We buy equipment for the region's technical colleges, by open tender. Learners there are to program a SCARA robot that does a real assembly job: driving screws that feed themselves.

1. We need a SCARA screwdriving workstation: a four-axis arm with a fed screwdriver, on a closed cabinet. About 100 a year, under a four-year framework.
2. It drives M3 x 6 screws (head 6 mm across, 2.1 mm high) at up to 0.8 N m, anywhere in a field of 140 x 60 mm, into work up to 100 mm tall. It takes 4 s a screw at most, and nobody handles the screws.
3. Work is loaded from the front. A teacher changes the plate under the work without opening the cabinet.
4. For other lessons the screwdriver comes off, and the arm carries a tool and part of 6 kg together. Air and signals for that tool must be at hand on the arm.
5. It stands in 1,200 x 1,200 mm, with everything that sticks out of the cabinet. The arm may sweep beyond that. The work is loaded at 750 to 950 mm above the floor.
6. Two people roll it from room to room: 200 kg at most. In use it must not roll.
7. Supply: 230 V single phase, 1,300 W at most; compressed air at 6 bar by 8 mm tube.
8. Each college has its own fence or light curtain, with two-channel contacts on an 8-pin M12 plug. We need an emergency stop on the station and one outside the guard. Loading a part must not restart the electronics. A stop or power cut must not let the tool drop.
9. Learners refill screws. They must not be able to reach mains wiring.
10. Motors and bearings are catalogue items, so that colleges can tender for spares.
11. Price aim: 20,000 euros a station, ex works.

The designer's answer:

**What the screws and the other lessons ask of the arm**

1. **Load cases.**
   - Carrying: 6 kg at full reach.
   - Driving: an M3 x 6 screw needs 6 / 0.5 = 12 turns, or 0.72 s at 1,000 rpm.
   - Accident: an arm that runs into its end stop at full speed.

2. **Arm at the rear, work at the front.** The shoulder stands 560 mm behind the middle of the fixture plate, which leaves 397 mm of free table between the riser and the plate. The farthest screw hole is then 601 mm from the shoulder. Links of 325 and 275 mm, with the bit 76 mm off the quill, reach 676 mm. A 400 mm arm would reach 476 mm and would have to stand at least 125 mm further forward, which takes a third of that room.

3. **A riser, not a portal.** A hanging arm needs a portal over the place where people load. An arm straight on the table fails too: its nose could only stand on the plate at a lift of +50 mm, and the lift ends at +40. The 150 mm riser puts that point at -100 and gives 140 mm of clear height over the plate. Its 20 mm legs are bolted through the table to two cross rails.

**Getting a long screwdriver over the work**

4. **The driver stands beside the quill.** Driver and bit are 448 mm long. Hung below the quill they would need a riser about 340 mm taller. Beside it they cost roll: the tall head meets the outer arm, so 128° remain. I accept that, because a screw has no heading.

5. **Screws come by hose.** Picking them from a tray adds a trip and a down-and-up stroke to every screw. A feeder blows them through a curved track into two sprung jaws. The nose lands, its air cylinder is vented, and the quill goes down 57 mm more to push the screw through and drive it. On the bare plate that ends at a lift of -157, of -160 available.

6. **A plate changed from above.** The fixture plate is 16 mm thick with 50 M3 threads over 162 x 72 mm. Four M6 screws from above and two dowels hold it.

**Moving and holding four axes**

7. **Shoulder.** 6 kg x 0.6² plus an estimated 7.5 kg of outer arm x 0.43² gives about 3.7 kg m² with the inner arm. A 200 W servo and an 80:1 strain wave reducer give 34 N m rated and 74 N m peak, so 20 rad/s². A 140 mm move at full reach takes about 0.2 s. Top speed is 5,000 rpm / 80 = 375°/s.

8. **Elbow.** The same motor and reducer size at 50:1 give 56 N m peak against about 0.54 kg m². Sharing the motor keeps spares few.

9. **Lift and roll on one shaft.** A separate vertical slide would have to carry a roll motor up and down. A 20 mm ball screw spline with two driven nuts leaves both motors in the arm.
   - Lift: 0.32 N m x 56/48 x 2π / 0.02 m = 117 N, rated at 100 N. The quill with 6 kg weighs about 64 N.
   - Roll: 0.32 N m x 14 = 4.5 N m, rated at 4 N m.

10. **Two brakes.** The load asks 0.17 N m of the lift motor's shaft, and its brake holds 0.5 N m. It would also turn the quill down through the screw nut, so the roll motor has a brake too. Shoulder and elbow don't carry weight along their travel and have none.

11. **Stops that take a runaway.** I size the shoulder's for 98 J: 0.5 x 3.7 x 6.55² = 79 J of arm and load, plus an estimated 19 J of rotor. A cast lug squeezes urethane over 30 x 16.5 mm = 495 mm², with about 12 kN and 24 MPa. The elbow's takes 47 J.

**Keeping learners off the mains**

12. **Two bays.** A sheet partition parts the electrics, behind the locked left door, from feeder and air gear behind the right one.

13. **Two safety relays.** The stop buttons, one on the right side and one on the operator box, vent the air, brake the arm and after 0.5 s drop both contactors. The guard has its own relay, which vents the cylinder, brakes the arm and then takes the torque off. Controllers and feeder keep their mains while a part is loaded.

**Cables and hoses**

14. A 32 mm conduit arches from the base to the elbow axis, where the elbow's swing only twists it. It feeds a connector plate with three air unions and a 15-pin socket for other tools. The feed hose slides through two eyes, with a loop for lift and roll and another for the elbow.

**Making it at 100 a year, for the price**

| Family | Material and process | What that asks of the shape |
|---|---|---|
| Frame | 6063 profile, sawn | bolted brackets, no welding jig |
| Panels, doors | 1.5 and 1.2 mm DC01, laser-cut, most folded | flanges stop short of the brackets |
| Riser, fixture, head | 6061, milled | locating edges and dowels |
| Base and both arms | A356, sand cast | 1° draft, 6 to 7 mm walls, milled seats |
| Arm cover | ABS, injection moulded | 3 mm wall, draft, side cores |
| Nut cover | PA12, powder printed | no tool |
| Nose and tracks; jaws | 42CrMo4; O1; milled, tracks and jaws hardened | small blocks |

Die casting would need three dies for 300 castings a year; sand patterns cost far less. The cover's mould is the dearest tool, and four years of covers must pay for it.

**Bought:** servos, reducers, ball screw spline, belts, brake, screwdriver, feeder, controllers, valves, relays, levelling casters.

**Order of assembly**

1. Bolt the frame with its nuts already in the slots; add floor and casters.
2. Fit electrical plate, side panels, top, fixture plate, doors and partition.
3. Bolt down the riser from inside; put in controller and feeder; close the rear.
4. Bolt the base to the riser. Join the shoulder's motor, seat and reducer on the bench and lower them into it.
5. Add the inner arm with the elbow reducer already on it, the outer arm, then nuts, belts, quill and cover.
6. Clamp on the finished head and tie the hose.

For service the flat rear panel comes off with eight screws. Eight more free the arm cover, though the conduit still runs through its window.

**Check against the brief**

| Need | Verdict |
|---|---|
| Field 140 x 60 mm | Met: 162 x 72; at the front left corner the head turns toward the arm's line |
| Work 100 mm tall | Met: 140 mm clear |
| 0.8 N m | Met: the driver's peak torque |
| 4 s a screw | To be tested; estimate 2 to 2.5 s |
| Front loading, plate changed from above | Met |
| 6 kg, air and signals | Lift force met; the arm's static tilting moment, about 70 N m, is to be checked against the chosen reducer. Air missed: the three lines end at open unions on the base, without a supply. A further valve in the block must feed them; a stop vents it, so grippers must hold by spring. Signals to be tested: the socket's 15 cores share a 37-pin plug with four encoders |
| 1,200 x 1,200 mm | Met: 1,066 x 1,018 with switches, parked operator box and casters swung out |
| Loading height | Met: 838 mm |
| 200 kg | Estimate 158 kg; to be weighed |
| Must not roll | Met: the casters' feet lift the wheels |
| 1,300 W | To be measured with a guard plugged in: 1,100 + 100 + 40 + about 40 W without it, and 2 W each for the added valves of tool air and rod lock. A guard that draws the socket's full 48 W would exceed the limit, so a 0.5 A fuse must limit that feed: 24 x 0.5 = 12 W. That makes 1,296 W, and the 40 W are a guess |
| Stops, guard, no drop | The brakes hold the quill by calculation, but a raised nose can slide down up to 60 mm once its air is vented; the circuit is to be tested. The cylinder needs a rod lock that springs shut when either relay cuts its air, with a valve of its own, because the cylinder is vented for every screw too; room for the lock on the head is to be worked out |
| Mains out of reach | Missed: the feeder's mains lead runs into the learners' bay, and a strip 41 mm high stays open over the partition's rear end. A screwed-on, earthed steel duct must cover the lead up to the feeder's case, and a strip of sheet must close the gap from the front rail to the rear one, or a hand still gets in over the partition's flange and round its end |
| Catalogue motors and bearings | Met but for the lift motor: its 40 mm shaft, against 25 mm on the roll motor, may have to be made to order. It must get the 25 mm shaft too, and its pulley must then carry the brake's hub |
| 20,000 euros | Not costed; profile frame, sand castings, folded sheet and shared reducer size serve it |

**Weak spots I accept**

- Beyond 110° of elbow the head can strike the arm or base, and only the controller's limits prevent it.
- A full-speed stop also loads the reducer's bearing with the lug's force; inspect it afterwards.
- Nose jaws and stop buffers wear and are our own parts.

**Next**

1. Draw the five changes that the table asks for; the model that follows has none of them yet.
2. Hold its release for three of them: mains, nose and tool air.
3. Settle the guard's feed and the lift motor before parts are ordered.

design.py (build123d, millimetres) builds the pieces and their assembly, and ends with product, the parts list, where each made piece names the folder of its shop programs. Part 1 of 5:

FILE: design.py
"""SCARA screwdriving workstation: a four-axis arm with a fed screwdriver, on an aluminium-profile cabinet."""

import math
from functools import cache

from build123d import *


# ---------------------------------------------------------------- cabinet
TABLE_W, TABLE_D, TOP_T = 1000, 900, 10
PROFILE, FRAME_H, CASTER_H, CASTER_PLATE_T = 40, 700, 100, 12
SLOT = [(4.6, 20), (4.1, 19.5), (4.1, 16), (11, 16), (11, 13), (5.5, 7.5)]  # half of the 8 mm slot of a 40 series profile
CORE_D, VOID, VOID_AT = 6.8, 5, 15.5
FRAME_Z = CASTER_H + CASTER_PLATE_T
TABLE_Z = FRAME_Z + FRAME_H + TOP_T
POST_X, POST_Y = TABLE_W / 2 - PROFILE, TABLE_D / 2 - PROFILE
POST_CORES = [(-PROFILE / 2, PROFILE / 2), (PROFILE / 2, -PROFILE / 2)]
RAIL_X, RAIL_Y = POST_X + PROFILE / 2, POST_Y + PROFILE / 2
LOW_RAIL_Z, HIGH_RAIL_Z = FRAME_Z + PROFILE / 2, FRAME_Z + FRAME_H - PROFILE / 2
BAY_W, BAY_D, BAY_H = TABLE_W - 4 * PROFILE, TABLE_D - 4 * PROFILE, FRAME_H - 2 * PROFILE
BRACKET_LEG, BRACKET_W, BRACKET_T, BRACKET_HOLE = 40, 28, 5, 22
CASTER_PLATE, CASTER_AT = (-62, 34), (-14, -14)
WHEEL_D, WHEEL_W, WHEEL_TRAIL, PAD_AT = 63, 28, 42, 16
CASTER_TURNS = (90, 90, -15, 48)
PANEL_T, PANEL_FLANGE, PANEL_GAP, PANEL_NOTCH, PANEL_SCREW_X, BEND_R = 1.5, 30, 1.5, 46, 280, 1.5
PANEL_PLAY, MULLION_PLAY = 1, 0.5  # a folded sheet stands on its lower flange; the upper one springs up to its screws
OPENING_W, OPENING_H = 740, 520
DOOR_W, DOOR_H, DOOR_T, DOOR_DEPTH, DOOR_GAP = 366, 514, 1.2, 12, 3
DOOR_X = (DOOR_W + DOOR_GAP) / 2
HINGE, HINGE_T, HINGE_X, HINGE_Y, HINGE_HOLE = 50, 5, 369, 143, 15
LATCH_X, LATCH_W, LATCH_H, LATCH_CUT, LOCK_D, LOCK_Y = 51, 29, 87, (22, 76), 10, -21
MULLION_W, MULLION_T, MULLION_DEPTH, LATCH_PLAY = 40, 2, PANEL_FLANGE - DOOR_DEPTH, 0.7
FLOOR_T, FLOOR_INSET = 2, 10
FLOOR_SCREWS = [(x, y) for x in (-250, 250) for y in (-RAIL_Y, RAIL_Y)] + [(x, y) for x in (-RAIL_X, 0, RAIL_X) for y in (-200, 200)]
FAN_AT, FAN, FAN_HOLES = (-220, 150), 120, 105
INLET_HOLES = [(x, -120) for x in (-320, 260, -200, -140)]  # mains, air, guard and operator box
INLET_D, DRAIN_AT = 16.5, (60, -210)  # the filter's condensate leaves through the floor of the feeder's bay
STOP_AT, MAIN_SWITCH_AT, BUTTON_HOLE = (150, 240), (310, 60), 22.5  # IEC 60947-5-1 holes
OPERATOR_BOX, OPERATOR_AT, BUTTON_ROW, MAGNET, MAGNET_PITCH = (190, 76, 60), (-10, 0), [(x, 0) for x in (-60, 0, 60)], (20, 5), (160, 46)
VENT_L, VENT_W, VENT_PITCH = 90, 5, 12
GROMMET_D, GROMMETS = 40, [(-62, 368), (62, 368)]

# what the cabinet holds
CONTROLLER, CONTROLLER_AT, CONTROLLER_FEET = (350, 380, 180), (-225, 0), (300, 330)
CONTROLLER_SOCKETS = {"logic mains": -145, "drive mains": -90, "I/O": -35, "motors": 20, "signals": 90, "safeguard": 145}
FEEDER, FEEDER_AT, FEEDER_FEET = (220, 320, 300), (230, 0), (180, 280)
BOARD_W, BOARD_H, BOARD_T, BOARD_SCREW_X = 520, 690, 2, 220
PARTITION_X, PARTITION_T, PARTITION_ENDS, PARTITION_FOLDS, PARTITION_SCREW_X = 16, 1.2, (-445, 410), (-215, 400), (-150, 300)  # its x runs to the front
PARTITION_GROMMETS, PARTITION_EARTH = [(-290, 190), (-20, -100), (110, 235)], (-380, 230)
DIN_Y, DIN_L, DIN_SCREW_X = 190, 480, 228
DIN_UNITS = {"Mains terminal": (-195, 44, 56, 46), "Breaker": (-150, 36, 85, 72), "Power supply": (-100, 40, 125, 113), "Safety relay": (-55, 22.5, 99, 110), "Contactor": (-10, 45, 77, 86), "Terminal block": (120, 72, 56, 46),
             "Guard relay": (180, 22.5, 99, 110)}  # place, width, height, depth
PLATE_UNITS = {"Mains filter": ((-170, 30), (60, 110, 45)), "Driver controller": ((-40, 20), (120, 150, 70))}  # place, size
AIR_UNITS = {"Valve block": ((-335, 130), (60, 110, 55)), "Dump valve": ((-270, 130), (40, 80, 55)), "Air regulator": ((DRAIN_AT[1], 130), (50, 130, 60))}  # on the feeder's side of the partition, behind the right door
EARED_UNITS = PLATE_UNITS | AIR_UNITS

# ---------------------------------------------------------------- riser and fixture
ARM_Y = 300
RISER_W, RISER_D, RISER_T, LEG_H = 230, 200, 20, 130
LEG_X, LEG_BOLT_Y, WEB_SCREW_Z = (RISER_W - RISER_T) / 2, 65, (30, 100)
WEB_DOWELS, CROSS_HOLE_D = [(-75, 0), (75, 0)], 11  # the web is dowelled to the table and to the riser's top, by a hole and a slot
WINDOW_W, WINDOW_H, WINDOW_Z = 100, 64, 68
FOOT_Z = TABLE_Z + LEG_H + RISER_T
FIXTURE_W, FIXTURE_D, FIXTURE_T, FIXTURE_Y, PLINTH_H, PLINTH_INSET = 215, 125, 16, -260, 4, 5
FIXTURE_GRID, FIXTURE_PITCH, FIXTURE_BOLTS, FIXTURE_DOWELS = (10, 5), 18, (184, 96), [(-96, 0), (96, 0)]
FIXTURE_SINK = 9

# ---------------------------------------------------------------- arm: heights count from its foot, x runs along each link
LINK_1, LINK_2 = 325, 275
SHOULDER, ELBOW = -27, 58
SHOULDER_RANGE, ELBOW_RANGE, LIFT_RANGE = 132, 150, (-160, 40)
ROLL_RANGE = (-90, 38)  # all that the tall head leaves of the quill's two turns: it then stands 2 mm from the outer arm
SHOULDER_RATIO, ELBOW_RATIO, LEAD = 80, 50, 20
DRAFT, CAST_R = 1, 3

FOOT, FOOT_T, FOOT_SPOT, FOOT_BOLTS, FOOT_DOWELS = 180, 10, 1.6, 150, [(78, -48), (78, 48)]
COLUMN_R, BASE_H, BASE_WALL = 66, 173, 6
BOX_W, BOX_BACK, BOX_H, STEP_BACK, STEP_H = 114, -178, 142, -110, 151
BOX_FLOOR_X, BOX_FLOOR_T = -85, 8  # closes the base where it overhangs the riser
LEDGE_Z, LEDGE_T, LEDGE_BORE, SEAT_ROOM = 151, 14, 88, 114
BASE_WINDOW, BASE_PANEL, BASE_PANEL_T, BASE_PANEL_Z, BASE_PANEL_SCREWS = (72, 88), (102, 108), 3, 74, (88, 92)
CONDUIT_D, CONDUIT_X, FITTING_D, FITTING_H, HARNESS_D = 32, BOX_BACK + 30, 42, 32, 16  # the inner arm stays 5 mm from the gland with its buffer fully squeezed
UNION_D, UNION_L, BASE_PORTS = 8, 12, [(CONDUIT_X + x, 36) for x in (-12, 1, 14)]  # M8 x 1 unions of the three spare air lines
PLUGS, PLUG_D = [(-18, -22), (18, -22)], (22, 24)  # motor power and signals: neither fits the other's socket
PCB, PCB_T, PCB_AT, PCB_HOLES, PCB_STAND = (66, 42), 1.6, (0, 20), (58, 34), 8
PCB_SOCKETS = [(x, -14) for x in (-18, -9, 0, 9, 18)]  # four encoders and the controller's cell monitor
SEAT_D, SEAT_T, SEAT_PCD, SEAT_HUB = 112, 9, 101, 84
# Hard stops: a lug cast under each arm squeezes a sector of urethane (60 MPa stiff, good for 30) against an anvil cast on the link before
# At full speed with rotor and payload the shoulder brings 98 J: 495 mm2 take it in 11.5 degrees with 12 kN, at 24 MPa. The elbow brings 47 J: 365 mm2, 8 degrees, 10 kN, 27 MPa.
OVERTRAVEL = 3
SHOULDER_LUG, SHOULDER_BUFFER_T, SHOULDER_LUG_GAP = ((70, 100), 8), 20, 3.5  # radii and half angle; these faces stay as cast
ELBOW_LUG, ELBOW_BUFFER_T, ELBOW_LUG_GAP, LUG_STOCK = ((50, 93), 5), 10, 1.5, 2  # these are milled

# size 20 strain wave reducer with its crossed roller bearing
SPLINE_D, SPLINE_PCD, RING_D, RING_PCD, RING_Z, REDUCER_H, WAVE_D = 70, 62, 90, 80, 8, 28, 49
REDUCER_1_Z, REDUCER_2_Z = 162, 225
# 60 and 40 mm servo flanges: square, pilot, bolt circle, screw, shaft, flange thickness, length
SERVO_200, SERVO_100 = (60, 50, 70, 5, 14, 7, 85), (40, 30, 46, 4, 8, 4, 68)
SERVO_BRAKED = (*SERVO_100[:6], 102)
MOTOR_1_Z, MOTOR_2_Z, SEAL_CHAMFER = 147, 263, 1.4  # the chamfer round a motor's pilot holds a 1 mm O-ring
FLAT = 0.5  # depth of the flat under a set screw

ARM1_R, ARM1_LOW, ARM1_HIGH, ARM1_WALL, ARM1_EDGE = (62, 54), (174, 186), (208, 232), 7, 4
ARM1_RISE_LOW, ARM1_RISE_HIGH = (105, 215), (85, 235)
ARM1_HOLLOW, ARM1_BULKHEAD, ARM1_BAYS, RIB_T, ELBOW_WEB_Z = 103, 248, 3, 5, 213
CAP_D, CAP_T, CAP_PCD = 104, 2, 93

ARM2_R, ARM2_Z, ARM2_TOP, ARM2_WALL = (62, 48), 244, 296, 7
ARM2_FLOOR, ELBOW_PAD_Z, NOSE_PAD_Z, NOSE_PAD_X, MOTOR_SEAT_D = 252, 265, 258, 229, 83
ELBOW_PAD_D, WELL_R, WELL_DEPTH = 98, (14, 29), 1.5  # the well lies under the first roll belt's pulleys
COVER_R, COVER_TOP, COVER_WALL, COVER_EDGE = (59, 45.5), 403, 3, 12
COVER_SLOPE, COVER_PANEL, COVER_NOSE_PANEL, COVER_PANEL_PROUD = [(112, COVER_TOP), (335, 317)], (6, 240), 30, 1.2
NOSE_VENT_D, NOSE_VENTS = 3, [(0, 261 + 9 * k) for k in range(4)]
STACK_D, STACK_BORE, STACK_TOP = 44, 39, 380
COVER_WINDOW, COVER_SCREWS = (-25, 84, 24), [(x, y) for x in (-18, 76) for y in (-30, 30)]
COVER_SIDE_AT, COVER_TAIL_AT, COVER_SPOT = (LINK_2, 301), (-20, 307), 8.2
COVER_SIDES = [(COVER_SIDE_AT, 44.5, 40.15), (COVER_TAIL_AT, 53.5, 50.7)]  # a pair of screws, with the y of their seats and of the pads inside
USER_PLATE, USER_T = (-27, 88, 36), 3
LAMP_AT, BUTTON_AT, SOCKET_AT, AIR_PORTS = (37, -11), (37, 11), (56, 0), [(74, -14), (74, 0), (74, 14)]
STAND_X, STAND_T, STAND_Y, STAND_FOOT_Y, STAND_TOP_Y = (0, 36), 2, 40.5, 47, 30
STAND_EAR, COVER_STANDOFF = 14, (7.1, 12)
SKIRT_Z, SKIRT_R, SKIRT_TAIL, SKIRT_SCREWS = 231, (20, 41), 215, [(215, -10), (215, 10)]

EYE_AT, EYE_D, EYE_W, EYE_T, EYE_FOOT, EYE_SCREWS = (70, 100, 276), 38, 52, 3, (102, 122, 14), [(109, 22), (109, 42)]  # holds the head's hose and leads

QUILL_D, QUILL_BORE, QUILL_Z = 20, 14, (132, 505)
QUILL_FLAT, QUILL_FLAT_Z = 1, (138, 164)  # clocks the head
COLLAR_D, COLLAR_T, BUFFER_T = 32, 8, 6  # the urethane takes an overrun at full speed, 9 J, with 9 kN
COLLAR_Z = (174.5, 494)
CIRCLIP_T, CIRCLIP_GROOVE, CIRCLIP_GROOVE_W = 1.2, 19, 1.3  # DIN 471 20 x 1.2, good for 17 kN, behind each collar
NUT_D, NUT_RING, NUT_FLANGE, NUT_FLANGE_T, NUT_PCD, NUT_FACE_PCD = 38, 56, 72, 5, 64, 30  # rotary nuts of a 20 x 20 ball screw spline
SPLINE_NUT_Z, SCREW_NUT_Z = (230, 266), (294, 326)
HOUSING_D, HOUSING_BORE, HOUSING_Z, HOUSING_LIP, HOUSING_OPEN, HOUSING_PCD = 80, 64, (256, 307), 12, -14, 72
HOUSING_ANGLES = (-100, -30, 30, 100)

# belt drives: pitch, teeth of the driver and of the follower, length, lower edge, width
LIFT_BELT, ROLL_BELT_1, ROLL_BELT_2 = (3, 48, 56, 555, 284, 10), (2, 20, 84, 224, 254.5, 10), (3, 18, 60, 288, 266, 15)
GROOVE = {2: (1.3, 0.76, 0.2), 3: (1.9, 1.14, 0.3)}  # GT2 and GT3: width, depth, radius at the tips
LIFT_PULLEY_Z, ROLL_PULLEY_Z, IDLER_PULLEY_Z, PULLEY_RECESS = (283, 296), (264, 282), (253.5, 265), 2
RIM, PULLEY_HUB, PULLEY_HUB_H = 0.8, 16, 7
PLATE_T, ROLL_PLATE_Z, BOSS_W = 4, 274, 12
LIFT_SLOTS, ROLL_SLOTS, IDLER_SLOTS = (28, 84), (26, 78), (24, 74)
BRAKE_Z, BRAKE_PCD, BRAKE_FLANGE, BRAKE_FLANGE_T = 274, 60, 68, 4
# The brake's flange sits in a bored recess of its plate, whose pillar is dowelled to the lift plate, which is bored for the motor's pilot: brake and shaft are in line within 0.1
BRAKE_PLATE_W, BRAKE_PLATE_R, BRAKE_PLATE_T, BRAKE_RECESS = 70, 30, 7, 2
PILLAR_X, PILLAR_W = 25.5, 40  # it stands inside the lift belt's loop, so that the belt slips over the brake
PILLAR_SCREWS, PILLAR_PINS, PILLAR_PIN_DEPTH = [(30, -5), (30, 5)], [(29, -13), (29, 13)], 6.5
IDLER_D, IDLER_Z, IDLER_BODY, IDLER_FLANGE, IDLER_PCD, SET_SCREW_WAY = 8, (290, 312), 26, 38, 32, 4.5
IDLER_BEARING, IDLER_SEAT, IDLER_JOURNAL = (8, 19, 6), 18.99, 8.005

# ---------------------------------------------------------------- screwdriver head: x and y count from the quill
BIT_X, BIT_D, BIT_TIP, STROKE = 76, 6, 24, 60
LEDGE = 1  # rail, driver plate, carriage and nose carrier each lie against an edge, which keeps the nose on the bit's axis
CLAMP_X, CLAMP_Y, CLAMP_Z, CLAMP_SLIT = (-32, 50), (-48, 17), (129, 173), 2
CLAMP_SCREW_X, CLAMP_SCREW_Z, SIDE_SCREW_X = -21, (140, 162), (-15, 33)
SIDE_T, SIDE_TOP_SCREW_X, SHELF_Z = 10, (66, 82), (245, 257)
SIDE_OUTLINE = [(CLAMP_X[0], CLAMP_Z[0]), (CLAMP_X[1], CLAMP_Z[0]), (CLAMP_X[1], 181), (94, SHELF_Z[0]), (94, SHELF_Z[1]), (20, SHELF_Z[1]), (20, 206), (3, CLAMP_Z[1]), (CLAMP_X[0], CLAMP_Z[1])]
RING_AT, RING_BORE, RING_R = (103, 52), 30, 19  # the hose slides through this eye of the driver plate
SHELF_OUTLINE = [(CLAMP_X[1], CLAMP_Y[0]), (117, CLAMP_Y[0]), (117, -16), (96, -16), (96, RING_AT[1] - RING_R), (RING_AT[0] + RING_R, RING_AT[1] - RING_R), (RING_AT[0] + RING_R, RING_AT[1] + RING_R),
                 (RING_AT[0] - RING_R, RING_AT[1] + RING_R), (RING_AT[0] - RING_R, 26), (56, 26), (56, 0), (CLAMP_X[1], -10)]
SHELF_SLIT, SHELF_CLAMP_Y = 3, 20
DRIVER_D, DRIVER_NECK, DRIVER_TOP, CHUCK_Z = 38, 28, 466, 205
CYLINDER_AT, CYLINDER_TOP, CYLINDER_PORTS = (100, -33), 396, (268, 386)  # ISO 6432, 20 bore
GUIDE_Y, BACK_T, BACK_W, BACK_LOW, BACK_SCREWS = -30, 9, 36, 88, (25, 28)
BACK_NOTCH = (-36, 113, 125)  # sets the stroke sensor in line with the push block
BACK_X, BACK_TOP = CLAMP_X[1] + BACK_T, SHELF_Z[0] + LEDGE
GUIDE_X, GUIDE_W, CARRIAGE_W = BACK_X - LEDGE, 12, 27
GUIDE_BED = (GUIDE_Y - GUIDE_W / 2 - 0.4, GUIDE_Y + GUIDE_W / 2)  # the rail lies against the bed's rear edge and is free of the other
GUIDE_Z, GUIDE_PITCH, CARRIAGE_Z, CARRIAGE_H, CARRIAGE_HOLES = (131, 241), 25, 156, 13, (20, 15)  # size 12 miniature rail
SLIDE_STOP = (-19, 127)  # this screw's head keeps the carriage on the rail without the rod
SLIDE_X, SLIDE_Y, SLIDE_Z, SLIDE_LUG, SLIDE_LIP = (GUIDE_X + CARRIAGE_H, 110), (-44, -10), (62, 127), (7, 169), 2 * LEDGE
CARRIER_X, CARRIER_W, CARRIER_Z, CARRIER_BORE, CARRIER_SCREWS = (52, 98), 20, (14, 127), 12, [(89, 75), (89, 110)]
NOSE_X, NOSE_W, NOSE_Z, NOSE_BORE, NOSE_SCREWS, NOSE_SINK = (55, 85), 24, -34, 6.6, [(61, -4.5), (61, 4.5)], 12
NOSE_HEEL, NOSE_SPIGOT = (67, -30), (14, 6)  # the nose stands on the work, and its heel clears the screws that are in
SEATING = BIT_TIP - NOSE_Z - 1  # the feed that drives a screw home: the bit then stands 1 mm over the work, in the screw's head
TRACK_R, TRACK_Z, TRACK_TOP, TRACK_TAIL = (30, 55), 25, 60, 2
# The ribs between the socket's bands bite into the hose's two narrow, solid edges. Its flat walls stand free, so its way stays 6.7 wide for the head and 3.5 for the shank
HOSE_D, HOSE_T, HOSE_PLAY, HOSE_SOCKET, HOSE_BITE, HOSE_BAND, HOSE_BAND_PITCH = 19, 14, 0.3, 15, 0.3, 4, 6
HOSE_TIE_Z, TIE_W, TIE_T, TIED_AT, SENSOR_LEAD, BUNDLE_R = (78, 91), 4, 1.2, 30, 3, (CONDUIT_D / 2, HOSE_D / 2 + 4)
HEAD_WAY, SHANK_WAY = (37, 40, 6.6), (40, 47, 3.5)  # channel for M3 x 6 screws with a 6 x 2.1 head: radii and width
NOSE_WAYS = [(inner - 0.25, outer + 0.25, width + 0.5) for inner, outer, width in (HEAD_WAY, SHANK_WAY)]  # wider than the track, so that no edge catches a screw
JAW_T, JAW_PLAY, JAW_PIVOT, JAW_FLOOR, JAW_ROOF, JAW_SPRING_Z = 6, 0.3, (8.5, -2), 5, -11, 9
# The shut jaws make a bore for the head, a cone for it to rest in and a 3.2 mm guide for the shank, whose tip stands 1 mm below the nose, in the hole
JAW_BORE, JAW_GUIDE, JAW_CONE, JAW_SEAT, JAW_TIP, JAW_GAP = 6.4, 3.2, 118, -29, -33, 0.05
JAW_OUTLINE = [(8, 12), (8, 6), (JAW_FLOOR, JAW_PIVOT[1]), (JAW_FLOOR, -15), (3.4, -19), (3.4, -25), (JAW_GAP, JAW_SEAT - 0.4), (JAW_GAP, JAW_TIP), (6, JAW_TIP), (12, -22), (12, 12)]
JAW_SPRING_D, JAW_SPRING_WIRE, JAW_SPRING_FREE, JAW_SPRING_Y = 4, 0.4, 8, (4.2, 10)
STRAP_X, STRAP_Z, STRAP_T, STRAP_SCREWS = (84, 140), (35, 59), 3, [(90, 41), (90, 53)]
SENSOR_SCREW_Z, SWITCH_Z = (30, 42), 97

# ---------------------------------------------------------------- features
ADD, CUT, COMMON = Mode.ADD, Mode.SUBTRACT, Mode.INTERSECT
UP, DOWN, EAST, WEST, NORTH, SOUTH = (0, 0, 1), (0, 0, -1), (1, 0, 0), (-1, 0, 0), (0, 1, 0), (0, -1, 0)
STANDING, HANGING = (Align.CENTER, Align.CENTER, Align.MIN), (Align.CENTER, Align.CENTER, Align.MAX)
ALONG_Y = Plane.XZ  # its x, y, z are the piece's x, z, -y
PITCH = {3: 0.5, 4: 0.7, 5: 0.8, 6: 1, 8: 1.25, 10: 1.5, 12: 1.75}
CLEARANCE = {3: 3.4, 4: 4.5, 5: 5.5, 6: 6.6, 8: 9}
COUNTERBORE = {3: 6, 4: 8, 5: 10, 6: 11, 8: 14}
FIT = 0.02  # comes off each spigot, and off the hole of a press fit
CLINCH = {3: (4.2, 6.3, 1.5), 4: (5.4, 7.9, 2)}  # self-clinching nuts: hole, body, height
KNOCK_OUT = 2.8  # a drift reaches the jaws' pins through these holes
DOWEL_D, PIN_D, DOWEL_TIGHT, DOWEL_EASY, DOWEL_SLOT, DOWEL_DEPTH = 6, 3, 5.98, 6.02, 10, 10


def polar(r, angle, centre=(0, 0)):
    return centre[0] + r * math.cos(math.radians(angle)), centre[1] + r * math.sin(math.radians(angle))


def ring(d, count, first=0, centre=(0, 0)):
    return [polar(d / 2, first + 360 * k / count, centre) for k in range(count)]


def corners(w, h, centre=(0, 0)):
    return [(centre[0] + i * w / 2, centre[1] + j * h / 2) for i in (-1, 1) for j in (-1, 1)]


def spots(points, level, out=UP):
    """Places on a face that looks along out and lies at that level; the points are in the other two coordinates."""
    axis = [abs(v) for v in out].index(1)
    return [Plane(origin=(*p[:axis], level, *p[axis:]), x_dir=NORTH if axis == 0 else EAST, z_dir=out).location for p in map(tuple, points)]


def both_sides(at, y):
    return spots([at], -y, SOUTH) + spots([at], y, NORTH)


def disc(d, z0, z1, at=((0, 0),), mode=ADD, on=Plane.XY):
    with Locations(*[on.location * Pos(x, y, z0) for x, y in at]):
        Cylinder(d / 2, z1 - z0, align=STANDING, mode=mode)


def block(x0, x1, y0, y1, z0, z1, r=0, mode=ADD, on=Plane.XY, taper=0):
    with BuildSketch(on.offset(z0)) as plan, Locations(((x0 + x1) / 2, (y0 + y1) / 2)):
        RectangleRounded(abs(x1 - x0), abs(y1 - y0), r) if r else Rectangle(abs(x1 - x0), abs(y1 - y0))
    extrude(plan.sketch, amount=z1 - z0, taper=taper, mode=mode)


def prism(points, z0, z1, on=Plane.XY, mode=ADD, rounds=()):
    """An outline drawn through from z0 to z1; rounds: (corner, radius)."""
    with BuildSketch(on.offset(z0)) as plan:
        Polygon(*points, align=None)
        for corner, r in rounds:
            fillet(plan.vertices().sort_by_distance(corner)[0], r)
    extrude(plan.sketch, amount=z1 - z0, dir=on.z_dir, mode=mode)


def turned(*points, mode=ADD):
    """A section of (diameter, z) points, turned about Z."""
    with BuildSketch(Plane.XZ) as section:
        Polygon(*[(d / 2, z) for d, z in points], align=None)
    revolve(section.sketch, Axis.Z, mode=mode)


def hexagon(across, z0, z1, mode=ADD):
    prism(ring(across / math.cos(math.pi / 6), 6), z0, z1, mode=mode)


def slots(points, length, width, z0, z1):
    with BuildSketch(Plane.XY.offset(z0)) as plan, Locations(*points):
        SlotOverall(length, width)
    extrude(plan.sketch, amount=z1 - z0, mode=CUT)


def drilled(places, d, depth):
    with Locations(*places):
        Cylinder(d / 2, depth, align=HANGING, mode=CUT)


def tapped(places, m, depth):
    """A blind thread, with its core hole two pitches deeper."""
    drilled(places, m, depth)
    drilled(places, 6.8 if m == 8 else m - PITCH[m], depth + 2 * PITCH[m])


def counterbored(places, m, depth, head):
    drilled(places, CLEARANCE[m], depth)
    drilled(places, COUNTERBORE[m], head)


def countersunk(places, m, depth):
    drilled(places, CLEARANCE[m], depth)
    with Locations(*places):
        Cone(m / 2, 1.12 * m, 0.62 * m, align=HANGING, mode=CUT)


def lead_in(places, d, size=0.5):
    with Locations(*places):
        Cone(d / 2 - size, d / 2 + size, 2 * size, align=HANGING, mode=CUT)


def set_screws(z, r, flat=0):
    """Two places at right angles on a hub; the first lies over the shaft's flat."""
    return spots([(0, z)], r - flat, EAST) + spots([(0, z)], r, NORTH)


def link_plan(radii, length, z, inset=0, start=0):
    """Two round ends joined by their tangents."""
    r0, r1 = radii[0] - inset, radii[1] - inset
    angle = math.degrees(math.acos((r0 - r1) / length))
    first, last = (start, 0), (start + length, 0)
    with BuildSketch(Plane.XY.offset(z)) as plan:
        with BuildLine():
            ThreePointArc(polar(r0, angle, first), polar(r0, 180, first), polar(r0, -angle, first))
            Line(polar(r0, -angle, first), polar(r1, -angle, last))
            ThreePointArc(polar(r1, -angle, last), polar(r1, 0, last), polar(r1, angle, last))
            Line(polar(r1, angle, last), polar(r0, angle, first))
        make_face()
    return plan.sketch


def lug_plan(lug, turn=0, centre=(0, 0)):
    """The outline of a stop's lug or anvil; its flanks point at the joint's axis."""
    (inner, outer), half = lug
    return [polar(r, turn + side * half, centre) for r, side in ((inner, -1), (outer, -1), (outer, 1), (inner, 1))]


def cast_lug(points, tip, root, stock=0):
    """A lug as cast: it widens from its tip to its root."""
    with BuildSketch(Plane.XY.offset(tip + math.copysign(stock, tip - root))) as plan:
        Polygon(*points, align=None)
        offset(amount=stock) if stock else fillet(plan.vertices(), 1.5)
    extrude(plan.sketch, amount=abs(root - tip) + stock, dir=UP if root > tip else DOWN, taper=-DRAFT)


def flange(length, reach, depth, t, turn, shift=0):
    """A flange folded up from the edge that looks toward turn; its outside stands at reach."""
    outer = BEND_R + t
    side = Plane(origin=(*polar(shift, turn - 90), 0), x_dir=(*polar(1, turn), 0), z_dir=(*polar(1, turn - 90), 0))
    with BuildSketch(side) as section:
        with Locations((reach - outer, outer)):
            Circle(outer)
            Circle(BEND_R, mode=CUT)
            Rectangle(outer, outer, align=(Align.MIN, Align.MAX), mode=COMMON)
        with Locations((reach - t, outer)):
            Rectangle(t, depth - outer, align=(Align.MIN, Align.MIN))
    extrude(section.sketch, amount=length / 2, both=True)


def pitch_d(pitch, teeth):
    return pitch * teeth / math.pi


def tip_d(pitch, teeth):
    return pitch_d(pitch, teeth) - 0.254 * pitch


def centres(belt):
    """Centre distance that a belt of this length gives."""
    pitch, small, large, length = belt[:4]
    free, step = length - pitch * (small + large) / 2, pitch_d(pitch, large) - pitch_d(pitch, small)
    return (free + math.sqrt(free ** 2 - 2 * step ** 2)) / 4


@cache
def toothed_section(pitch, teeth):
    """Pulley bar for a GT belt: round grooves between rounded tips."""
    (width, depth, tip), r = GROOVE[pitch], tip_d(pitch, teeth) / 2
    with BuildSketch() as section:
        Circle(r)
        with PolarLocations(r - depth + width / 2, teeth):
            Circle(width / 2, mode=CUT)
        fillet([corner for corner in section.vertices() if abs(math.hypot(corner.X, corner.Y) - r) < 1e-3], tip)
    return section.sketch


def toothed(pitch, teeth, z0, z1):
    extrude(Pos(0, 0, z0) * toothed_section(pitch, teeth), amount=z1 - z0)


LIFT_MOTOR_X = LINK_2 - centres(LIFT_BELT)
IDLER_X = LINK_2 - centres(ROLL_BELT_2)
ROLL_MOTOR_X = IDLER_X - centres(ROLL_BELT_1)
ELBOW_AT, QUILL_AT = (LINK_1, 0), (LINK_2, 0)
SPLINE_HOLES, RING_HOLES = ring(SPLINE_PCD, 8, 22.5), ring(RING_PCD, 8, 22.5)
MOTOR_200_HOLES, MOTOR_100_HOLES = ring(SERVO_200[2], 4, 45), ring(SERVO_100[2], 2, 45)
HOUSING_HOLES = [polar(HOUSING_PCD / 2, a) for a in HOUSING_ANGLES]
SHOULDER_ANVIL = lug_plan(((SEAT_ROOM / 2, SHOULDER_LUG[0][1]), SHOULDER_LUG[1]), 180)  # it grows out of the column
ELBOW_ANVIL, ELBOW_ANVIL_Z, ELBOW_LUG_Z = lug_plan(ELBOW_LUG, 180, ELBOW_AT), ARM1_HIGH[1] + ELBOW_BUFFER_T, ARM1_HIGH[1] + ELBOW_LUG_GAP
STAND_FEET = [(x, s * STAND_FOOT_Y) for x in STAND_X for s in (-1, 1)]
STAND_TOPS = [(x, s * STAND_TOP_Y) for x in STAND_X for s in (-1, 1)]
USER_Z = COVER_TOP - COVER_WALL
GUIDE_HOLES = [(GUIDE_Y, GUIDE_Z[0] + 5 + k * GUIDE_PITCH) for k in range(5)]
BACK_HOLES = corners(*BACK_SCREWS, (GUIDE_Y, sum(CLAMP_Z) / 2))
SWITCH_AT = (CLAMP_X[1] + BACK_T / 2, SWITCH_Z)
BACK_TOP_HOLES = [(CLAMP_X[1] + BACK_T / 2, GUIDE_Y + s * 10) for s in (-1, 1)]
SIDE_HOLES = [(x, z) for x in SIDE_SCREW_X for z in CLAMP_SCREW_Z]
SIDE_TOP_HOLES = [(x, sum(SHELF_Z) / 2) for x in SIDE_TOP_SCREW_X]
TRACK_CENTRE = (NOSE_X[1], TRACK_Z)
TRACK_LANDS = ((TRACK_R[0] + HEAD_WAY[0]) / 2, (TRACK_R[1] + SHANK_WAY[1]) / 2)
TRACK_TOP_HOLES = [(NOSE_X[1] + r, STRAP_SCREWS[0][1]) for r in TRACK_LANDS]
TRACK_LOW_HOLES = [polar(r, -65, TRACK_CENTRE) for r in TRACK_LANDS]
HOSE_X = NOSE_X[1] + sum(TRACK_R) / 2
HOSE_BANDS = range(TRACK_TOP - HOSE_SOCKET, TRACK_TOP, HOSE_BAND_PITCH)


# ================================================================ cabinet
SLOT_OUTLINE = SLOT + [(-x, y) for x, y in reversed(SLOT)]


@cache
def rail_section():
    with BuildSketch() as section:
        RectangleRounded(PROFILE, PROFILE, 1.5)
        with PolarLocations(0, 4):
            Polygon(*reversed(SLOT_OUTLINE), align=None, mode=CUT)
        with GridLocations(2 * VOID_AT, 2 * VOID_AT, 2, 2):
            RectangleRounded(VOID, VOID, 1, mode=CUT)
        Circle(CORE_D / 2, mode=CUT)
    return section.sketch


@cache
def post_section():
    """Two slotted cells joined by a quarter round."""
    with BuildSketch() as section:
        Circle(PROFILE)
        Circle(PROFILE - 2.5, mode=CUT)
        Rectangle(PROFILE, PROFILE, align=Align.MIN, mode=COMMON)
        with Locations(*POST_CORES):
            Rectangle(PROFILE, PROFILE)
        Polygon((-3, 0), (0, -3), (4, 0), (0, 4), align=None)
        for centre, turns in zip(POST_CORES, ((0, 90, 180), (90, 180, 270))):
            with Locations(*[Pos(*centre) * Rot(0, 0, turn) for turn in turns]):
                Polygon(*reversed(SLOT_OUTLINE), align=None, mode=CUT)
            with Locations(*corners(2 * VOID_AT, 2 * VOID_AT, centre)):
                RectangleRounded(VOID, VOID, 1, mode=CUT)
        with Locations(Pos(*POST_CORES[0]) * Rot(0, 0, 270), Pos(*POST_CORES[1])):
            Polygon((5.5, 7.5), (11, 13), (11, 20), (-11, 20), (-11, 13), (-5.5, 7.5), align=None, mode=CUT)
        with Locations(*POST_CORES):
            Circle(CORE_D / 2, mode=CUT)
    return section.sketch


def make_corner_post():
    with BuildPart() as post:
        extrude(post_section(), amount=FRAME_H)
        drilled(spots(POST_CORES, FRAME_H) + spots(POST_CORES, 0, DOWN), 8, 20)
    return post.part


def rail(length, holes=()):
    with BuildPart() as bar:
        extrude(Plane.YZ * rail_section(), amount=length / 2, both=True)
        if holes:
            drilled(spots(holes, PROFILE / 2), CROSS_HOLE_D, PROFILE)
    return bar.part


def make_long_rail():
    return rail(BAY_W)


def make_side_rail():
    return rail(BAY_D)


CROSS_HOLES = [(ARM_Y + s * LEG_BOLT_Y, 0) for s in (-1, 1)]


def make_cross_rail():
    return rail(2 * POST_Y, CROSS_HOLES)


def make_floor_rail():
    return rail(2 * POST_Y)


POSTS = [Pos(sx * POST_X, sy * POST_Y) * Rot(0, 0, 90 * k) for k, (sx, sy) in enumerate(((1, 1), (-1, 1), (-1, -1), (1, -1)))]
CORE_HOLES = [tuple((post * Pos(*core)).position)[:2] for post in POSTS for core in POST_CORES]
LEG_HOLES = corners(2 * LEG_X, 2 * LEG_BOLT_Y)
TOP_EARTH = (-410, 330)
TOP_EDGE_HOLES = [(0, -RAIL_Y), (0, RAIL_Y)]


def make_table_top():
    with BuildPart() as top:
        block(-TABLE_W / 2, TABLE_W / 2, -TABLE_D / 2, TABLE_D / 2, 0, TOP_T, PROFILE)
        countersunk(spots(CORE_HOLES + TOP_EDGE_HOLES, TOP_T), 8, TOP_T)
        disc(CLEARANCE[8], 0, TOP_T, [(x, y + ARM_Y) for x, y in LEG_HOLES], CUT)
        disc(6, 0, TOP_T, corners(*FIXTURE_BOLTS, (0, FIXTURE_Y)), CUT)
        disc(DOWEL_TIGHT, 0, TOP_T, [(x, y + FIXTURE_Y) for x, y in FIXTURE_DOWELS] + [(x, y + ARM_Y) for x, y in WEB_DOWELS], CUT)
        disc(GROMMET_D, 0, TOP_T, GROMMETS, CUT)
        tapped(spots([TOP_EARTH], 0, DOWN), 4, 6)
    return top.part


def make_caster_plate():
    low, high = CASTER_PLATE
    with BuildPart() as plate:
        prism([(low, low), (high, low), (high, high), (low, high)], 0, CASTER_PLATE_T, rounds=[((high, high), high), ((low, low), 6), ((low, high), 6), ((high, low), 6)])
        countersunk(spots(POST_CORES, 0, DOWN), 8, CASTER_PLATE_T)
        disc(12, 0, CASTER_PLATE_T, [CASTER_AT], CUT)
    return plate.part


def panel_screws(xs, low=PANEL_T, high=PANEL_T + PANEL_PLAY, depths=(PROFILE / 2, PROFILE / 2)):
    """Where screws bear on a panel's flanges, so far from the lower and the upper rail; the panel's z runs into the cabinet."""
    return spots([(x, depths[0]) for x in xs], low - BAY_H / 2, NORTH) + spots([(x, depths[1]) for x in xs], BAY_H / 2 - high, SOUTH)


PANEL_XS, SURROUND_XS = (-PANEL_SCREW_X, PANEL_SCREW_X), (-PANEL_SCREW_X, 0, PANEL_SCREW_X)
HINGE_PLACES = [Rot(0, 0, turn) * Pos(HINGE_X, s * HINGE_Y) for turn in (0, 180) for s in (-1, 1)]
LEAF_HOLES = [(HINGE_HOLE, -HINGE_HOLE), (HINGE_HOLE, HINGE_HOLE)]


def panel_tray(bay, xs):
    """A tray that fills a bay of the frame; its flanges stop short of the corner brackets."""
    w, h, bend = bay - 2 * PANEL_GAP, BAY_H, BEND_R + PANEL_T
    block(-w / 2, w / 2, -h / 2, h / 2 - PANEL_PLAY, 0, PANEL_T)
    for turn, length, reach in ((0, h, w / 2), (90, bay, h / 2 - PANEL_PLAY), (180, h, w / 2), (270, bay, h / 2)):
        half = length / 2 - PANEL_NOTCH
        block(reach - bend, reach, -half - PANEL_T, half + PANEL_T, 0, PANEL_T, mode=CUT, on=Plane.XY.rotated((0, 0, turn)))
        flange(2 * half, reach, PANEL_FLANGE, PANEL_T, turn)
    drilled(panel_screws(xs), CLEARANCE[5], PANEL_T)


def make_door_surround():
    with BuildPart() as surround:
        panel_tray(BAY_W, SURROUND_XS)
        block(-OPENING_W / 2, OPENING_W / 2, -OPENING_H / 2, OPENING_H / 2, 0, PANEL_T, 1, CUT)
        drilled([hinge * Pos(*hole, PANEL_T) for hinge in HINGE_PLACES for hole in LEAF_HOLES], CLEARANCE[5], PANEL_T)
    return surround.part


def make_left_panel():
    with BuildPart() as panel:
        panel_tray(BAY_D, PANEL_XS)
        disc(BUTTON_HOLE, 0, PANEL_T, [MAIN_SWITCH_AT], CUT)
    return panel.part


def make_right_panel():
    with BuildPart() as panel:
        panel_tray(BAY_D, PANEL_XS)
        disc(BUTTON_HOLE, 0, PANEL_T, [STOP_AT], CUT)
    return panel.part


REAR_HOLES = [(x, s * (BAY_H + PROFILE) / 2) for x in (-350, 0, 350) for s in (-1, 1)] + [(s * (BAY_W + PROFILE) / 2, 0) for s in (-1, 1)]


def make_rear_panel():  # a service panel that lies on the frame
    w, h = BAY_W / 2 + PANEL_FLANGE, BAY_H / 2 + PANEL_FLANGE
    with BuildPart() as panel:
        block(-w, w, -h, h, 0, PANEL_T, 5)
        disc(CLEARANCE[5], 0, PANEL_T, REAR_HOLES, CUT)
        for y, length in ((0, 110), (1, 108), (2, 100), (3, 84), (4, 58)):
            slots(sorted({(FAN_AT[0], FAN_AT[1] + s * y * VENT_PITCH) for s in (-1, 1)}), length, VENT_W + 2, 0, PANEL_T)
        slots([(x, k * VENT_PITCH - 230) for x in (-110, 0, 110) for k in range(8)], VENT_L, VENT_W, 0, PANEL_T)
        disc(CLEARANCE[4], 0, PANEL_T, corners(FAN_HOLES, FAN_HOLES, FAN_AT), CUT)
        disc(INLET_D, 0, PANEL_T, INLET_HOLES, CUT)
    return panel.part


def make_door():
    bend = BEND_R + DOOR_T
    with BuildPart() as door:
        block(bend - DOOR_W / 2, DOOR_W / 2 - bend, bend - DOOR_H / 2, DOOR_H / 2 - bend, 0, DOOR_T)
        for turn, length, reach in ((0, DOOR_H, DOOR_W / 2), (90, DOOR_W, DOOR_H / 2), (180, DOOR_H, DOOR_W / 2), (270, DOOR_W, DOOR_H / 2)):
            flange(length - 2 * bend - 1, reach, DOOR_DEPTH, DOOR_T, turn)
        disc(CLEARANCE[5], 0, DOOR_T, [(HINGE_X - DOOR_X - x, s * HINGE_Y + y) for x, y in LEAF_HOLES for s in (-1, 1)], CUT)
        x, (w, h) = LATCH_X - DOOR_X, LATCH_CUT
        block(x - w / 2, x + w / 2, -h / 2, h / 2, 0, DOOR_T, 2, CUT)
    return door.part


def make_mullion():  # a channel: the doors shut on its web and the latches turn behind its flanges
    reach, bend = (BAY_H - PANEL_PLAY - MULLION_PLAY) / 2 - PANEL_T, BEND_R + MULLION_T
    with BuildPart() as strip:
        block(bend - MULLION_W / 2, MULLION_W / 2 - bend, bend - reach, reach - bend, 0, MULLION_T)
        for turn, length, out in ((0, 2 * reach, MULLION_W / 2), (90, MULLION_W, reach), (180, 2 * reach, MULLION_W / 2), (270, MULLION_W, reach)):
            flange(length - 2 * bend - 1, out, MULLION_DEPTH, MULLION_T, turn)
        disc(CLEARANCE[5], -reach, reach, [(0, PROFILE / 2 - DOOR_DEPTH)], CUT, ALONG_Y)
    return strip.part


def ears(units):
    return [(x, y + s * (size[1] / 2 + 7)) for (x, y), size in units.values() for s in (-1, 1)]


PARTITION_RAILS = (PARTITION_X, PARTITION_X + LEG_X)  # how far its flanges reach to the floor rail and to the left cross rail
PARTITION_HOLES = panel_screws(PARTITION_SCREW_X, PARTITION_T, PARTITION_T + PANEL_PLAY, PARTITION_RAILS)


def make_partition():  # parts the electrics, behind the locked left door, from the air gear and the feeder, which the operator tends
    (start, end), t = PARTITION_FOLDS, PARTITION_T
    with BuildPart() as sheet:
        block(*PARTITION_ENDS, -BAY_H / 2, BAY_H / 2 - PANEL_PLAY, 0, t)
        for side, reach, rail_at in zip((-1, 1), (BAY_H / 2, BAY_H / 2 - PANEL_PLAY), PARTITION_RAILS):
            block(start - t, end + t, side * (reach - BEND_R - t), side * reach, 0, t, mode=CUT)
            flange(end - start, reach, rail_at + 14, t, side * 90, side * (start + end) / 2)
        drilled(PARTITION_HOLES, CLEARANCE[5], t)
        disc(GROMMET_D, 0, t, PARTITION_GROMMETS, CUT)
        disc(CLINCH[4][0], 0, t, [PARTITION_EARTH] + [(-x, y) for x, y in ears(AIR_UNITS)], CUT)
    return sheet.part


UNIT_FEET = corners(*CONTROLLER_FEET, CONTROLLER_AT) + corners(*FEEDER_FEET, FEEDER_AT)


def make_floor_sheet():
    w, d = TABLE_W / 2 - FLOOR_INSET, TABLE_D / 2 - FLOOR_INSET
    x, y = POST_X + CASTER_PLATE[0] - 2, POST_Y + CASTER_PLATE[0] - 2
    with BuildPart() as floor:
        block(-w, w, -y, y, 0, FLOOR_T, 3)
        block(-x, x, -d, d, 0, FLOOR_T, 3)
        disc(CLEARANCE[5], 0, FLOOR_T, FLOOR_SCREWS + UNIT_FEET, CUT)
        disc(INLET_D, 0, FLOOR_T, [DRAIN_AT], CUT)
    return floor.part


BOARD_HOLES = corners(2 * BOARD_SCREW_X, FRAME_H - PROFILE)
DIN_HOLES = [(s * DIN_SCREW_X, DIN_Y) for s in (-1, 1)]
EARTH_AT = (-235, 100)
CLINCH_HOLES = DIN_HOLES + ears(PLATE_UNITS) + [EARTH_AT]


def make_electrical_plate():
    with BuildPart() as plate:
        block(-BOARD_W / 2, BOARD_W / 2, -BOARD_H / 2, BOARD_H / 2, 0, BOARD_T, 5)
        disc(CLEARANCE[5], 0, BOARD_T, BOARD_HOLES, CUT)
        disc(CLINCH[4][0], 0, BOARD_T, CLINCH_HOLES, CUT)
    return plate.part


# ================================================================ riser and fixture
def make_riser_leg():
    with BuildPart() as leg:
        block(-RISER_T / 2, RISER_T / 2, -RISER_D / 2, RISER_D / 2, 0, LEG_H)
        ends = [(0, s * LEG_BOLT_Y) for s in (-1, 1)]
        tapped(spots(ends, LEG_H) + spots(ends, 0, DOWN), 8, 22)
        counterbored(spots([(0, z) for z in WEB_SCREW_Z], RISER_T / 2, EAST), 6, RISER_T, 7)
    return leg.part


def make_riser_web():
    half = LEG_X - RISER_T / 2
    with BuildPart() as web:
        block(-half, half, -RISER_T / 2, RISER_T / 2, 0, LEG_H)
        block(-WINDOW_W / 2, WINDOW_W / 2, WINDOW_Z - WINDOW_H / 2, WINDOW_Z + WINDOW_H / 2, -RISER_T / 2, RISER_T / 2, 3.5, CUT, ALONG_Y)
        ends = [(0, z) for z in WEB_SCREW_Z]
        tapped(spots(ends, half, EAST) + spots(ends, -half, WEST), 6, 15)
        drilled(spots(WEB_DOWELS[:1], 0, DOWN), DOWEL_EASY, DOWEL_DEPTH)
        slots(WEB_DOWELS[1:], DOWEL_SLOT, DOWEL_EASY, 0, DOWEL_DEPTH)
        drilled(spots(WEB_DOWELS, LEG_H), DOWEL_TIGHT, 8.5)
    return web.part


def make_riser_top():
    with BuildPart() as top:
        block(-RISER_W / 2, RISER_W / 2, -RISER_D / 2, RISER_D / 2, 0, RISER_T)
        counterbored(spots(LEG_HOLES, RISER_T), 8, RISER_T, 9)
        disc(8, 0, RISER_T, corners(FOOT_BOLTS, FOOT_BOLTS), CUT)
        drilled(spots([(y, -x) for x, y in FOOT_DOWELS], RISER_T), DOWEL_TIGHT, 8.5)
        drilled(spots(WEB_DOWELS[:1], 0, DOWN), DOWEL_EASY, DOWEL_DEPTH)
        slots(WEB_DOWELS[1:], DOWEL_SLOT, DOWEL_EASY, 0, DOWEL_DEPTH)
    return top.part


FIXTURE_HOLES = [((i - (FIXTURE_GRID[0] - 1) / 2) * FIXTURE_PITCH, (j - (FIXTURE_GRID[1] - 1) / 2) * FIXTURE_PITCH) for i in range(FIXTURE_GRID[0]) for j in range(FIXTURE_GRID[1])]


def make_fixture_plate():
    w, d = FIXTURE_W / 2, FIXTURE_D / 2
    with BuildPart() as plate:
        block(-w, w, -d, d, PLINTH_H, FIXTURE_T, 4)
        block(PLINTH_INSET - w, w - PLINTH_INSET, PLINTH_INSET - d, d - PLINTH_INSET, 0, PLINTH_H, 4)
        tapped(spots(FIXTURE_HOLES, FIXTURE_T), 3, 8)  # for the screws that the head drives
        counterbored(spots(corners(*FIXTURE_BOLTS), FIXTURE_T), 6, FIXTURE_T, FIXTURE_SINK)
        # one dowel locates it and the other, in a slot, clocks it
        drilled(spots(FIXTURE_DOWELS[:1], 0, DOWN), DOWEL_EASY, DOWEL_DEPTH)
        slots(FIXTURE_DOWELS[1:], DOWEL_SLOT, DOWEL_EASY, 0, DOWEL_DEPTH)
    return plate.part

# ================================================================ arm
def base_outside(stock=0):
    """The base as cast, without its hollow; stock stands on the faces that are machined."""
    with BuildPart() as body:
        block(-FOOT / 2, FOOT / 2, -FOOT / 2, FOOT / 2, 0, FOOT_T, 12, taper=DRAFT)
        with Locations((0, 0, 0)):
            Cone(COLUMN_R, COLUMN_R - (BASE_H + stock) * math.tan(math.radians(DRAFT)), BASE_H + stock, align=STANDING)
        block(BOX_BACK - 5, -20, -BOX_W / 2, BOX_W / 2, 0, BOX_H, 3, taper=DRAFT)
        block(STEP_BACK - 3, -20, -BOX_W / 2, BOX_W / 2, 0, STEP_H, 3, taper=DRAFT)
        cast_lug(SHOULDER_ANVIL, STEP_H + SHOULDER_BUFFER_T, STEP_H - 1)
        roots = [edge for edge in body.edges() if abs(edge.center().Z - FOOT_T) < 0.01 and edge.bounding_box().size.Z < 0.01 and max(abs(edge.center().X), abs(edge.center().Y)) < FOOT / 2 - 8]
        fillet(roots, CAST_R)
        if stock:
            extrude(body.faces().sort_by(Axis.Z)[0], amount=stock, taper=-DRAFT)
    return body.part


def base_hollow(stock=0):
    """The room inside the base, from the foot up through the reducer seat."""
    r, top = COLUMN_R - BASE_WALL, LEDGE_Z - LEDGE_T
    with BuildPart() as room:
        with Locations((0, 0, -10)):
            Cone(r, r - (top + 10) * math.tan(math.radians(DRAFT)), top + 10, align=STANDING)
        block(BOX_BACK + 7, -20, BASE_WALL - BOX_W / 2, BOX_W / 2 - BASE_WALL, -10, BOX_H - 8, 6, taper=DRAFT)
        fillet(room.edges().filter_by(lambda edge: edge.center().Z > BOX_H - 9 and edge.bounding_box().size.Z < 0.01 and edge.center().X < -r), CAST_R)
        block(BOX_BACK - 10, BOX_FLOOR_X, -BOX_W, BOX_W, -10, BOX_FLOOR_T, mode=CUT, taper=2 * DRAFT)
        fillet(room.edges().filter_by(lambda edge: abs(edge.center().Z - BOX_FLOOR_T) < 0.01 and edge.center().X < BOX_FLOOR_X - 5), CAST_R)
        disc(LEDGE_BORE - 2 * stock, top, LEDGE_Z + stock)
        disc(SEAT_ROOM - 2 * stock, LEDGE_Z + stock, BASE_H + 10)
    return room.part


BASE_PANEL_HOLES = corners(*BASE_PANEL_SCREWS, (0, BASE_PANEL_Z))


def make_base():
    with BuildPart() as base:
        add(base_outside())
        add(base_hollow(), mode=CUT)
        block(BOX_BACK - 10, BOX_BACK, -BOX_W, BOX_W, 0, BASE_H, mode=CUT)
        w, h = BASE_WINDOW
        block(-w / 2, w / 2, BASE_PANEL_Z - h / 2, BASE_PANEL_Z + h / 2, BOX_BACK, BOX_BACK + 12, 8, CUT, Plane.YZ)
        tapped(spots(BASE_PANEL_HOLES, BOX_BACK, WEST), 4, 11)
        feet = spots(corners(FOOT_BOLTS, FOOT_BOLTS), FOOT_T)
        drilled(feet, CLEARANCE[8], FOOT_T)
        drilled(feet, 18, FOOT_SPOT)
        drilled(spots(FOOT_DOWELS, FOOT_T), DOWEL_EASY, FOOT_T)
        drilled(spots(ring(SEAT_PCD, 6, 30), LEDGE_Z), 5, LEDGE_T)
        lead_in(spots([(0, 0)], LEDGE_Z), LEDGE_BORE)
        disc(CONDUIT_D + 0.5, BOX_H - 10, BOX_H, [(CONDUIT_X, 0)], CUT)
        disc(UNION_D, BOX_H - 10, BOX_H, BASE_PORTS, CUT)
    return base.part


PLUG_HOLES = [hole for plug, d in zip(PLUGS, PLUG_D) for hole in corners(d + 1, d + 1, plug)]


def make_base_panel():
    w, h = BASE_PANEL
    with BuildPart() as panel:
        block(-w / 2, w / 2, -h / 2, h / 2, 0, BASE_PANEL_T, 4)
        disc(CLEARANCE[4], 0, BASE_PANEL_T, corners(*BASE_PANEL_SCREWS), CUT)
        for plug, d in zip(PLUGS, PLUG_D):
            disc(d + 0.4, 0, BASE_PANEL_T, [plug], CUT)
        disc(3, 0, BASE_PANEL_T, PLUG_HOLES, CUT)
        disc(4.2, 0, BASE_PANEL_T, corners(*PCB_HOLES, PCB_AT), CUT)
    return panel.part


def make_battery_board():
    with BuildPart() as board:
        block(-PCB[0] / 2, PCB[0] / 2, -PCB[1] / 2, PCB[1] / 2, 0, PCB_T)
        disc(3.2, 0, PCB_T, corners(*PCB_HOLES), CUT)
        disc(2.64, 0, PCB_T, [(23.25, -6), (-23.25, 6)], CUT)  # Keystone 2460 cell holder
    return board.part


SEAT_SECTION = [(SERVO_200[1] + 2 * SEAL_CHAMFER, MOTOR_1_Z), (LEDGE_BORE - 1, MOTOR_1_Z), (LEDGE_BORE - FIT, MOTOR_1_Z + 0.5), (LEDGE_BORE - FIT, LEDGE_Z), (SEAT_D, LEDGE_Z), (SEAT_D, LEDGE_Z + SEAT_T),
                (SEAT_HUB, LEDGE_Z + SEAT_T), (SEAT_HUB, REDUCER_1_Z + 5), (SPLINE_D + 1, REDUCER_1_Z + 5), (SPLINE_D, REDUCER_1_Z + 4.5), (SPLINE_D, REDUCER_1_Z), (SERVO_200[1], REDUCER_1_Z), (SERVO_200[1], MOTOR_1_Z + SEAL_CHAMFER)]


def make_reducer_seat():
    with BuildPart() as seat:
        turned(*SEAT_SECTION)
        drilled(spots(ring(SEAT_PCD, 6, 30), LEDGE_Z + SEAT_T), CLEARANCE[5], SEAT_T)
        counterbored(spots(SPLINE_HOLES, MOTOR_1_Z, DOWN), 4, REDUCER_1_Z - MOTOR_1_Z, 4.5)
        tapped(spots(MOTOR_200_HOLES, MOTOR_1_Z, DOWN), 5, 10.5)
    return seat.part


def inner_arm_side(low, high, mode=COMMON):
    """Trims to the side view: level at the shoulder, rising in a long S to the elbow."""
    knees = [(ARM1_RISE_LOW[0], low[0]), (ARM1_RISE_LOW[1], low[1]), (ARM1_RISE_HIGH[1], high[1]), (ARM1_RISE_HIGH[0], high[0])]
    rounds = [(knee, 200) for knee in (knees if low[0] != low[1] else knees[2:])]
    prism([(-100, low[0]), *knees[:2], (LINK_1 + 100, low[1]), (LINK_1 + 100, high[1]), *knees[2:], (-100, high[0])], -100, 100, ALONG_Y, mode, rounds)


def inner_arm_outside():
    with BuildPart() as body:
        extrude(link_plan(ARM1_R, LINK_1, ARM1_LOW[0] - 5), amount=70, taper=DRAFT)
        inner_arm_side(ARM1_LOW, ARM1_HIGH)
        crown = [face for face in body.faces() if face.normal_at().Z > 0.9]
        rim = [edge for face in crown for edge in face.edges() if sum(edge in other.edges() for other in crown) == 1]
        fillet(rim, ARM1_EDGE)
        cast_lug(lug_plan(SHOULDER_LUG), STEP_H + SHOULDER_LUG_GAP, ARM1_LOW[0] + 1)
        fillet(body.new_edges, CAST_R)
    return body.part


def rib_node(k, side):
    """Where the middle of a rib meets a side wall."""
    x = ARM1_HOLLOW + k * (ARM1_BULKHEAD - ARM1_HOLLOW) / ARM1_BAYS
    return x, side * (ARM1_R[0] - (ARM1_R[0] - ARM1_R[1]) * x / LINK_1 - ARM1_WALL + 0.5 + RIB_T / 2)


ZIGZAG = [rib_node(0, 1), *(rib_node(k, -(-1) ** k) for k in range(ARM1_BAYS + 1)), rib_node(ARM1_BAYS, (-1) ** ARM1_BAYS)]


def inner_arm_hollow():
    """The pockets in its underside; the ribs between them zigzag, so that the open section doesn't twist"""
    low = ARM1_LOW[0] - 4
    with BuildPart() as room:
        extrude(link_plan(ARM1_R, LINK_1, low, ARM1_WALL - 0.5), amount=62, taper=1.5)
        block(-100, ARM1_BULKHEAD, -100, 100, low, 250, mode=CUT)
        block(ARM1_BULKHEAD, LINK_1 + 100, -100, 100, ELBOW_WEB_Z, 250, mode=CUT)
        prism([(ARM1_BULKHEAD, low), (ARM1_BULKHEAD + RIB_T / 2, low), (ARM1_BULKHEAD + RIB_T / 2 + 1.5, 230), (ARM1_BULKHEAD, 230)], -100, 100, ALONG_Y, CUT)
        fillet([edge for edge in room.edges() if edge.bounding_box().size.Z > 20 and edge.center().X < ARM1_BULKHEAD + RIB_T], 2 * CAST_R)
        for k in range(ARM1_BAYS + 1):
            with BuildSketch(Plane.XY.offset(low)) as pocket:
                Polygon(*ZIGZAG[k:k + 3][::(-1) ** k], align=None)
                offset(amount=-RIB_T / 2, kind=Kind.INTERSECTION)
                fillet(pocket.vertices(), 2 * CAST_R)
            extrude(pocket.sketch, amount=62, dir=UP, taper=1.5)
        inner_arm_side((160, 160), [z - ARM1_WALL for z in ARM1_HIGH])
        roofs = [face for face in room.faces() if face.normal_at().Z > 0.9]
        fillet([edge for face in roofs for edge in face.edges() if sum(edge in other.edges() for other in roofs) == 1], CAST_R)
    return room.part


def make_inner_arm():
    ring_top, cap_z = REDUCER_1_Z + REDUCER_H, ARM1_HIGH[0] - CAP_T
    with BuildPart() as arm:
        add(inner_arm_outside())
        add(inner_arm_hollow(), mode=CUT)
        # shoulder: seat of the flexspline, under a cap
        disc(RING_D, ARM1_LOW[0], ring_top, mode=CUT)
        lead_in(spots([(0, 0)], ARM1_LOW[0], DOWN), RING_D)
        disc(CAP_D + 1, cap_z, ARM1_HIGH[0], mode=CUT)
        counterbored(spots(RING_HOLES, cap_z), 4, cap_z - ring_top, 4.5)
        tapped(spots(ring(CAP_PCD, 4), cap_z), 3, 8)
        # elbow: its top, the anvil and the seat of the circular spline are milled together
        cast_lug(ELBOW_ANVIL, ARM1_HIGH[1] - LUG_STOCK, ARM1_HIGH[1] - ARM1_EDGE, LUG_STOCK)
        prism(ELBOW_ANVIL, ARM1_HIGH[1], ELBOW_ANVIL_Z)
        disc(SPLINE_D, REDUCER_2_Z, ARM1_HIGH[1], [ELBOW_AT], CUT)
        lead_in(spots([ELBOW_AT], ARM1_HIGH[1]), SPLINE_D)
        counterbored(spots([(x + LINK_1, y) for x, y in SPLINE_HOLES], ELBOW_WEB_Z, DOWN), 4, REDUCER_2_Z - ELBOW_WEB_Z, 1.5)
    return arm.part


def stop_buffer(lug, swing, t):
    """What the joint's swing leaves of a ring; it sits over the anvil, and a strap behind that joins its two sides."""
    (inner, outer), half = lug
    end = 180 - swing - OVERTRAVEL - half
    with BuildPart() as buffer:
        disc(2 * outer + t, 0, t)
        prism([(0, 0), polar(2 * outer, -end), polar(2 * outer, end)], 0, t, mode=COMMON)
        prism([(0, 0), polar(outer, -half), polar(outer, half)], 0, t, mode=CUT)
        disc(2 * inner, 0, t, mode=CUT)
    return buffer.part


def make_stop_buffer():
    return stop_buffer(SHOULDER_LUG, SHOULDER_RANGE, SHOULDER_BUFFER_T)


def make_elbow_stop_buffer():
    return stop_buffer(ELBOW_LUG, ELBOW_RANGE, ELBOW_BUFFER_T)


def make_shoulder_cap():
    with BuildPart() as cap:
        disc(CAP_D, 0, CAP_T)
        disc(CLEARANCE[3], 0, CAP_T, ring(CAP_PCD, 4), CUT)
    return cap.part
